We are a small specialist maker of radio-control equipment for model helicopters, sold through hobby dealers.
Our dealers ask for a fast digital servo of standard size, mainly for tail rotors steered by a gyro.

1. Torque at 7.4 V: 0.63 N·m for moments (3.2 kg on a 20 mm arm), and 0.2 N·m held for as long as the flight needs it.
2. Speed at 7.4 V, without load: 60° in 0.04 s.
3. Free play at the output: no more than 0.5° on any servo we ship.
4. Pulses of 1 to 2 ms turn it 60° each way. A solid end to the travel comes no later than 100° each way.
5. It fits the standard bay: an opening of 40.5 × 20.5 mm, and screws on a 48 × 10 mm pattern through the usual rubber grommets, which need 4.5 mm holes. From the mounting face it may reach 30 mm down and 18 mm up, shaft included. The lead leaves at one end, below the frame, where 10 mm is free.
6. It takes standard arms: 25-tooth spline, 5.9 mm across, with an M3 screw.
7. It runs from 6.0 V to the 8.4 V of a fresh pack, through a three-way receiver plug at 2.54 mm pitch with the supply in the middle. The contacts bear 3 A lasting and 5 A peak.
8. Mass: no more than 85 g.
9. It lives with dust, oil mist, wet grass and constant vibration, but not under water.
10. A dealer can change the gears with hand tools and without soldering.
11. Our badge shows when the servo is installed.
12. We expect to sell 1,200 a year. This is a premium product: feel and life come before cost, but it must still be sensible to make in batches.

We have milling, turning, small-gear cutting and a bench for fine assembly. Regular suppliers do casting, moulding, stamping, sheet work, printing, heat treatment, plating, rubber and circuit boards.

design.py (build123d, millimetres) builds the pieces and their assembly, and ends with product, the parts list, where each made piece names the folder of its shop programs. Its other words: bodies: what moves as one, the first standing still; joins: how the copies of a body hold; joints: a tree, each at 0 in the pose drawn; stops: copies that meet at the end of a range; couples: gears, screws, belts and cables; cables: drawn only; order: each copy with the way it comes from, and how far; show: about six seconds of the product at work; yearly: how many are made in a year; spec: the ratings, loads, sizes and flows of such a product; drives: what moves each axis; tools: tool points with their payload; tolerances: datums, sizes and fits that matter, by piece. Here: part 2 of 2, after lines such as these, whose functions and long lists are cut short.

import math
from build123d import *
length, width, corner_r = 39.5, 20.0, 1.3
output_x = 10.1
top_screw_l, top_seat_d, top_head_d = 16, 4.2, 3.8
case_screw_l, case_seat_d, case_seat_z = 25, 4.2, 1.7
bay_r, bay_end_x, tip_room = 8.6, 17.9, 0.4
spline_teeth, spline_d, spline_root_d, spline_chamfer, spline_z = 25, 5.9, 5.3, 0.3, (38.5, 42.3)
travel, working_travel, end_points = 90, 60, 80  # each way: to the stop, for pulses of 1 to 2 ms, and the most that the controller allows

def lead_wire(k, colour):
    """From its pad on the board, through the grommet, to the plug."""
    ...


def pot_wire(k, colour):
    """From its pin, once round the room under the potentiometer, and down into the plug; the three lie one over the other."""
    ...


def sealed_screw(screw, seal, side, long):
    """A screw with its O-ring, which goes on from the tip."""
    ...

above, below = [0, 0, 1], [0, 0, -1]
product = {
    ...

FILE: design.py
    # Supply rail: 6.0 to 7.4 V (8.4 at most) from the receiver, by the red and black wires of the lead to J1; 1 A lasting, 4.4 A at stall.
    # Logic rail: 5 V from the regulator U2, about 15 mA, for the controller U1 and the potentiometer.
    # Motor: the bridge Q1 to Q4, 12 A a switch, through its two tags in the board's holes M1. It brakes by shorting; there is no other brake.
    # The slow 5 A fuse F1 stands in the supply, straight after J1. U1 reads the motor's current on the shunt R9, limits it to 4.4 A, and cuts it back to 1 A after 0.6 s of stall.
    # Potentiometer: three wires to the keyed plug in J2 (red 5 V, yellow wiper to U1's converter, black ground).
    # R10 pulls an open wiper to ground; U1 brakes on a reading outside the stops, and takes no command past the end points. Its program is left out
    # Command: pulses of 1 to 2 ms on the white wire, through 1.5 kOhm to U1's comparator. There is no stop button: cutting the supply frees the output.
    "cables": [
        lead_wire(0, "black plastic"), lead_wire(1, "#d81e28 plastic"), lead_wire(2, "white plastic"),
        pot_wire(0, "#d81e28 plastic"), pot_wire(1, "yellow plastic"), pot_wire(2, "black plastic"),
    ],
    # The potentiometer comes with its wires and plug; their loop reaches 25 below the case, where the plug goes into the board before that is seated
    # The lead comes with its plug crimped on; it is threaded through the grommet and soldered before the board goes in
    "order": [
        {"group": "first gear", "steps": [{"put": ["First wheel-1"]}, {"put": ["First pinion-1"], "from": above, "travel": 5}]},
        {"group": "second gear", "steps": [{"put": ["Second wheel-1"]}, {"put": ["Second pinion-1"], "from": above, "travel": 5}]},
        {"group": "third gear", "steps": [{"put": ["Third wheel-1"]}, {"put": ["Third pinion-1"], "from": below, "travel": 5}]},
        {"group": "output gear", "steps": [
            {"put": ["Output gear-1"]},
            {"put": ["Stop pin-1"], "from": above, "travel": 16},
            {"put": ["Sensor key-1"], "from": below, "travel": 6},
            {"put": ["Lower bearing outer-1", "Lower bearing inner-1"], "from": below, "travel": 5}]},
        {"group": "motor", "steps": [{"put": ["Motor-1", "Motor rotor-1"]}, {"put": ["Motor pinion-1"], "from": above, "travel": 5}]},
        {"group": "top", "steps": [
            {"put": ["Top case-1"]},
            {"put": ["Pin bush-2", "Pin bush-3"], "from": below, "travel": 15},
            {"put": ["Shaft seal-1"], "from": below, "travel": 18},
            {"put": ["Upper bearing outer-1", "Upper bearing inner-1"], "from": below, "travel": 18}]},
        {"group": "deck", "steps": [
            {"put": ["Gear deck-1"]},
            {"put": ["Pin bush-1", "Turret cap-1"], "from": above, "travel": 10},
            {"put": ["@first gear"], "path": [[tip_room / 2, 0, 0], [0, -7, 0], [0, 0, 10]]},
            {"put": ["Centre pin-1"], "from": above, "travel": 10},
            {"put": ["@motor"], "from": below, "travel": 8},
            {"put": ["Motor screw-1", "Motor screw-2"], "from": above, "travel": 18},
            {"put": ["Potentiometer-1", "Potentiometer shaft-1"], "from": below, "travel": 30},
            {"put": ["Sensor screw-1", "Sensor screw-2"], "from": below, "travel": 24},
            {"put": ["Case gasket-2"], "from": below, "travel": 22},
            {"put": ["Case gasket-3"], "from": above, "travel": 14}]},
        {"group": "board", "steps": [
            {"put": ["Board-1"]},
            {"put": ["Fuse-1"], "from": above, "travel": 8},
            {"put": ["Sensor socket-1"], "from": above, "travel": 8},
            {"put": ["Sensor plug-1"], "from": above, "travel": 8}]},
        {"group": "cover", "steps": [
            {"put": ["Bottom cover-1"]},
            {"put": ["Thermal pad-1", "Case gasket-1"], "from": above, "travel": 5}]},
        *[sealed_screw(f"Top screw-{k}", f"Screw seal-{k}", below, top_screw_l) for k in (1, 2)],
        *[sealed_screw(f"Case screw-{k}", f"Screw seal-{k + 2}", above, case_screw_l) for k in (1, 2, 3, 4)],
        {"put": ["Middle case-1"]},
        {"put": ["@deck"], "from": above, "travel": 22},
        {"put": ["End pin-1"], "from": above, "travel": 14},
        {"put": ["@second gear"], "from": above, "travel": 12},
        {"put": ["@output gear"], "from": above, "travel": 12},
        {"put": ["@third gear"], "from": above, "travel": 18},
        {"put": ["@top"], "from": above, "travel": 22},
        *[{"put": [f"@top screw-{k}"], "from": above, "travel": 26} for k in (1, 2)],
        {"put": ["@board", "Grommet-1"], "from": below, "travel": 12},
        {"put": ["Plug-1"], "from": [1, 0, 0], "travel": 10},
        {"put": ["@cover"], "from": below, "travel": 6},
        *[{"put": [f"@case screw-{k}"], "from": below, "travel": 30} for k in (1, 2, 3, 4)],
        {"put": ["Nameplate-1"], "from": above, "travel": 8},
    ],
    "show": [
        {"move": {"output": working_travel}, "seconds": 1.0}, {"move": {"output": -working_travel}, "seconds": 1.2},
        {"move": {"output": end_points}, "seconds": 1.2}, {"move": {"output": -end_points}, "seconds": 1.6}, {"move": {"output": 0}, "seconds": 1.0},
    ],
    "spec": {"grams": 71.8, "volts": 7.4, "size": [None, width, spline_z[1]], "mates": [["Output gear-1", "M3"]],
             "loads": [{"joint": "output", "newton_metres": 0.63}, {"on": "Output gear-1", "newtons": 31, "way": [0, 1, 0], "at": [output_x, 0, spline_z[1]]}]},
}
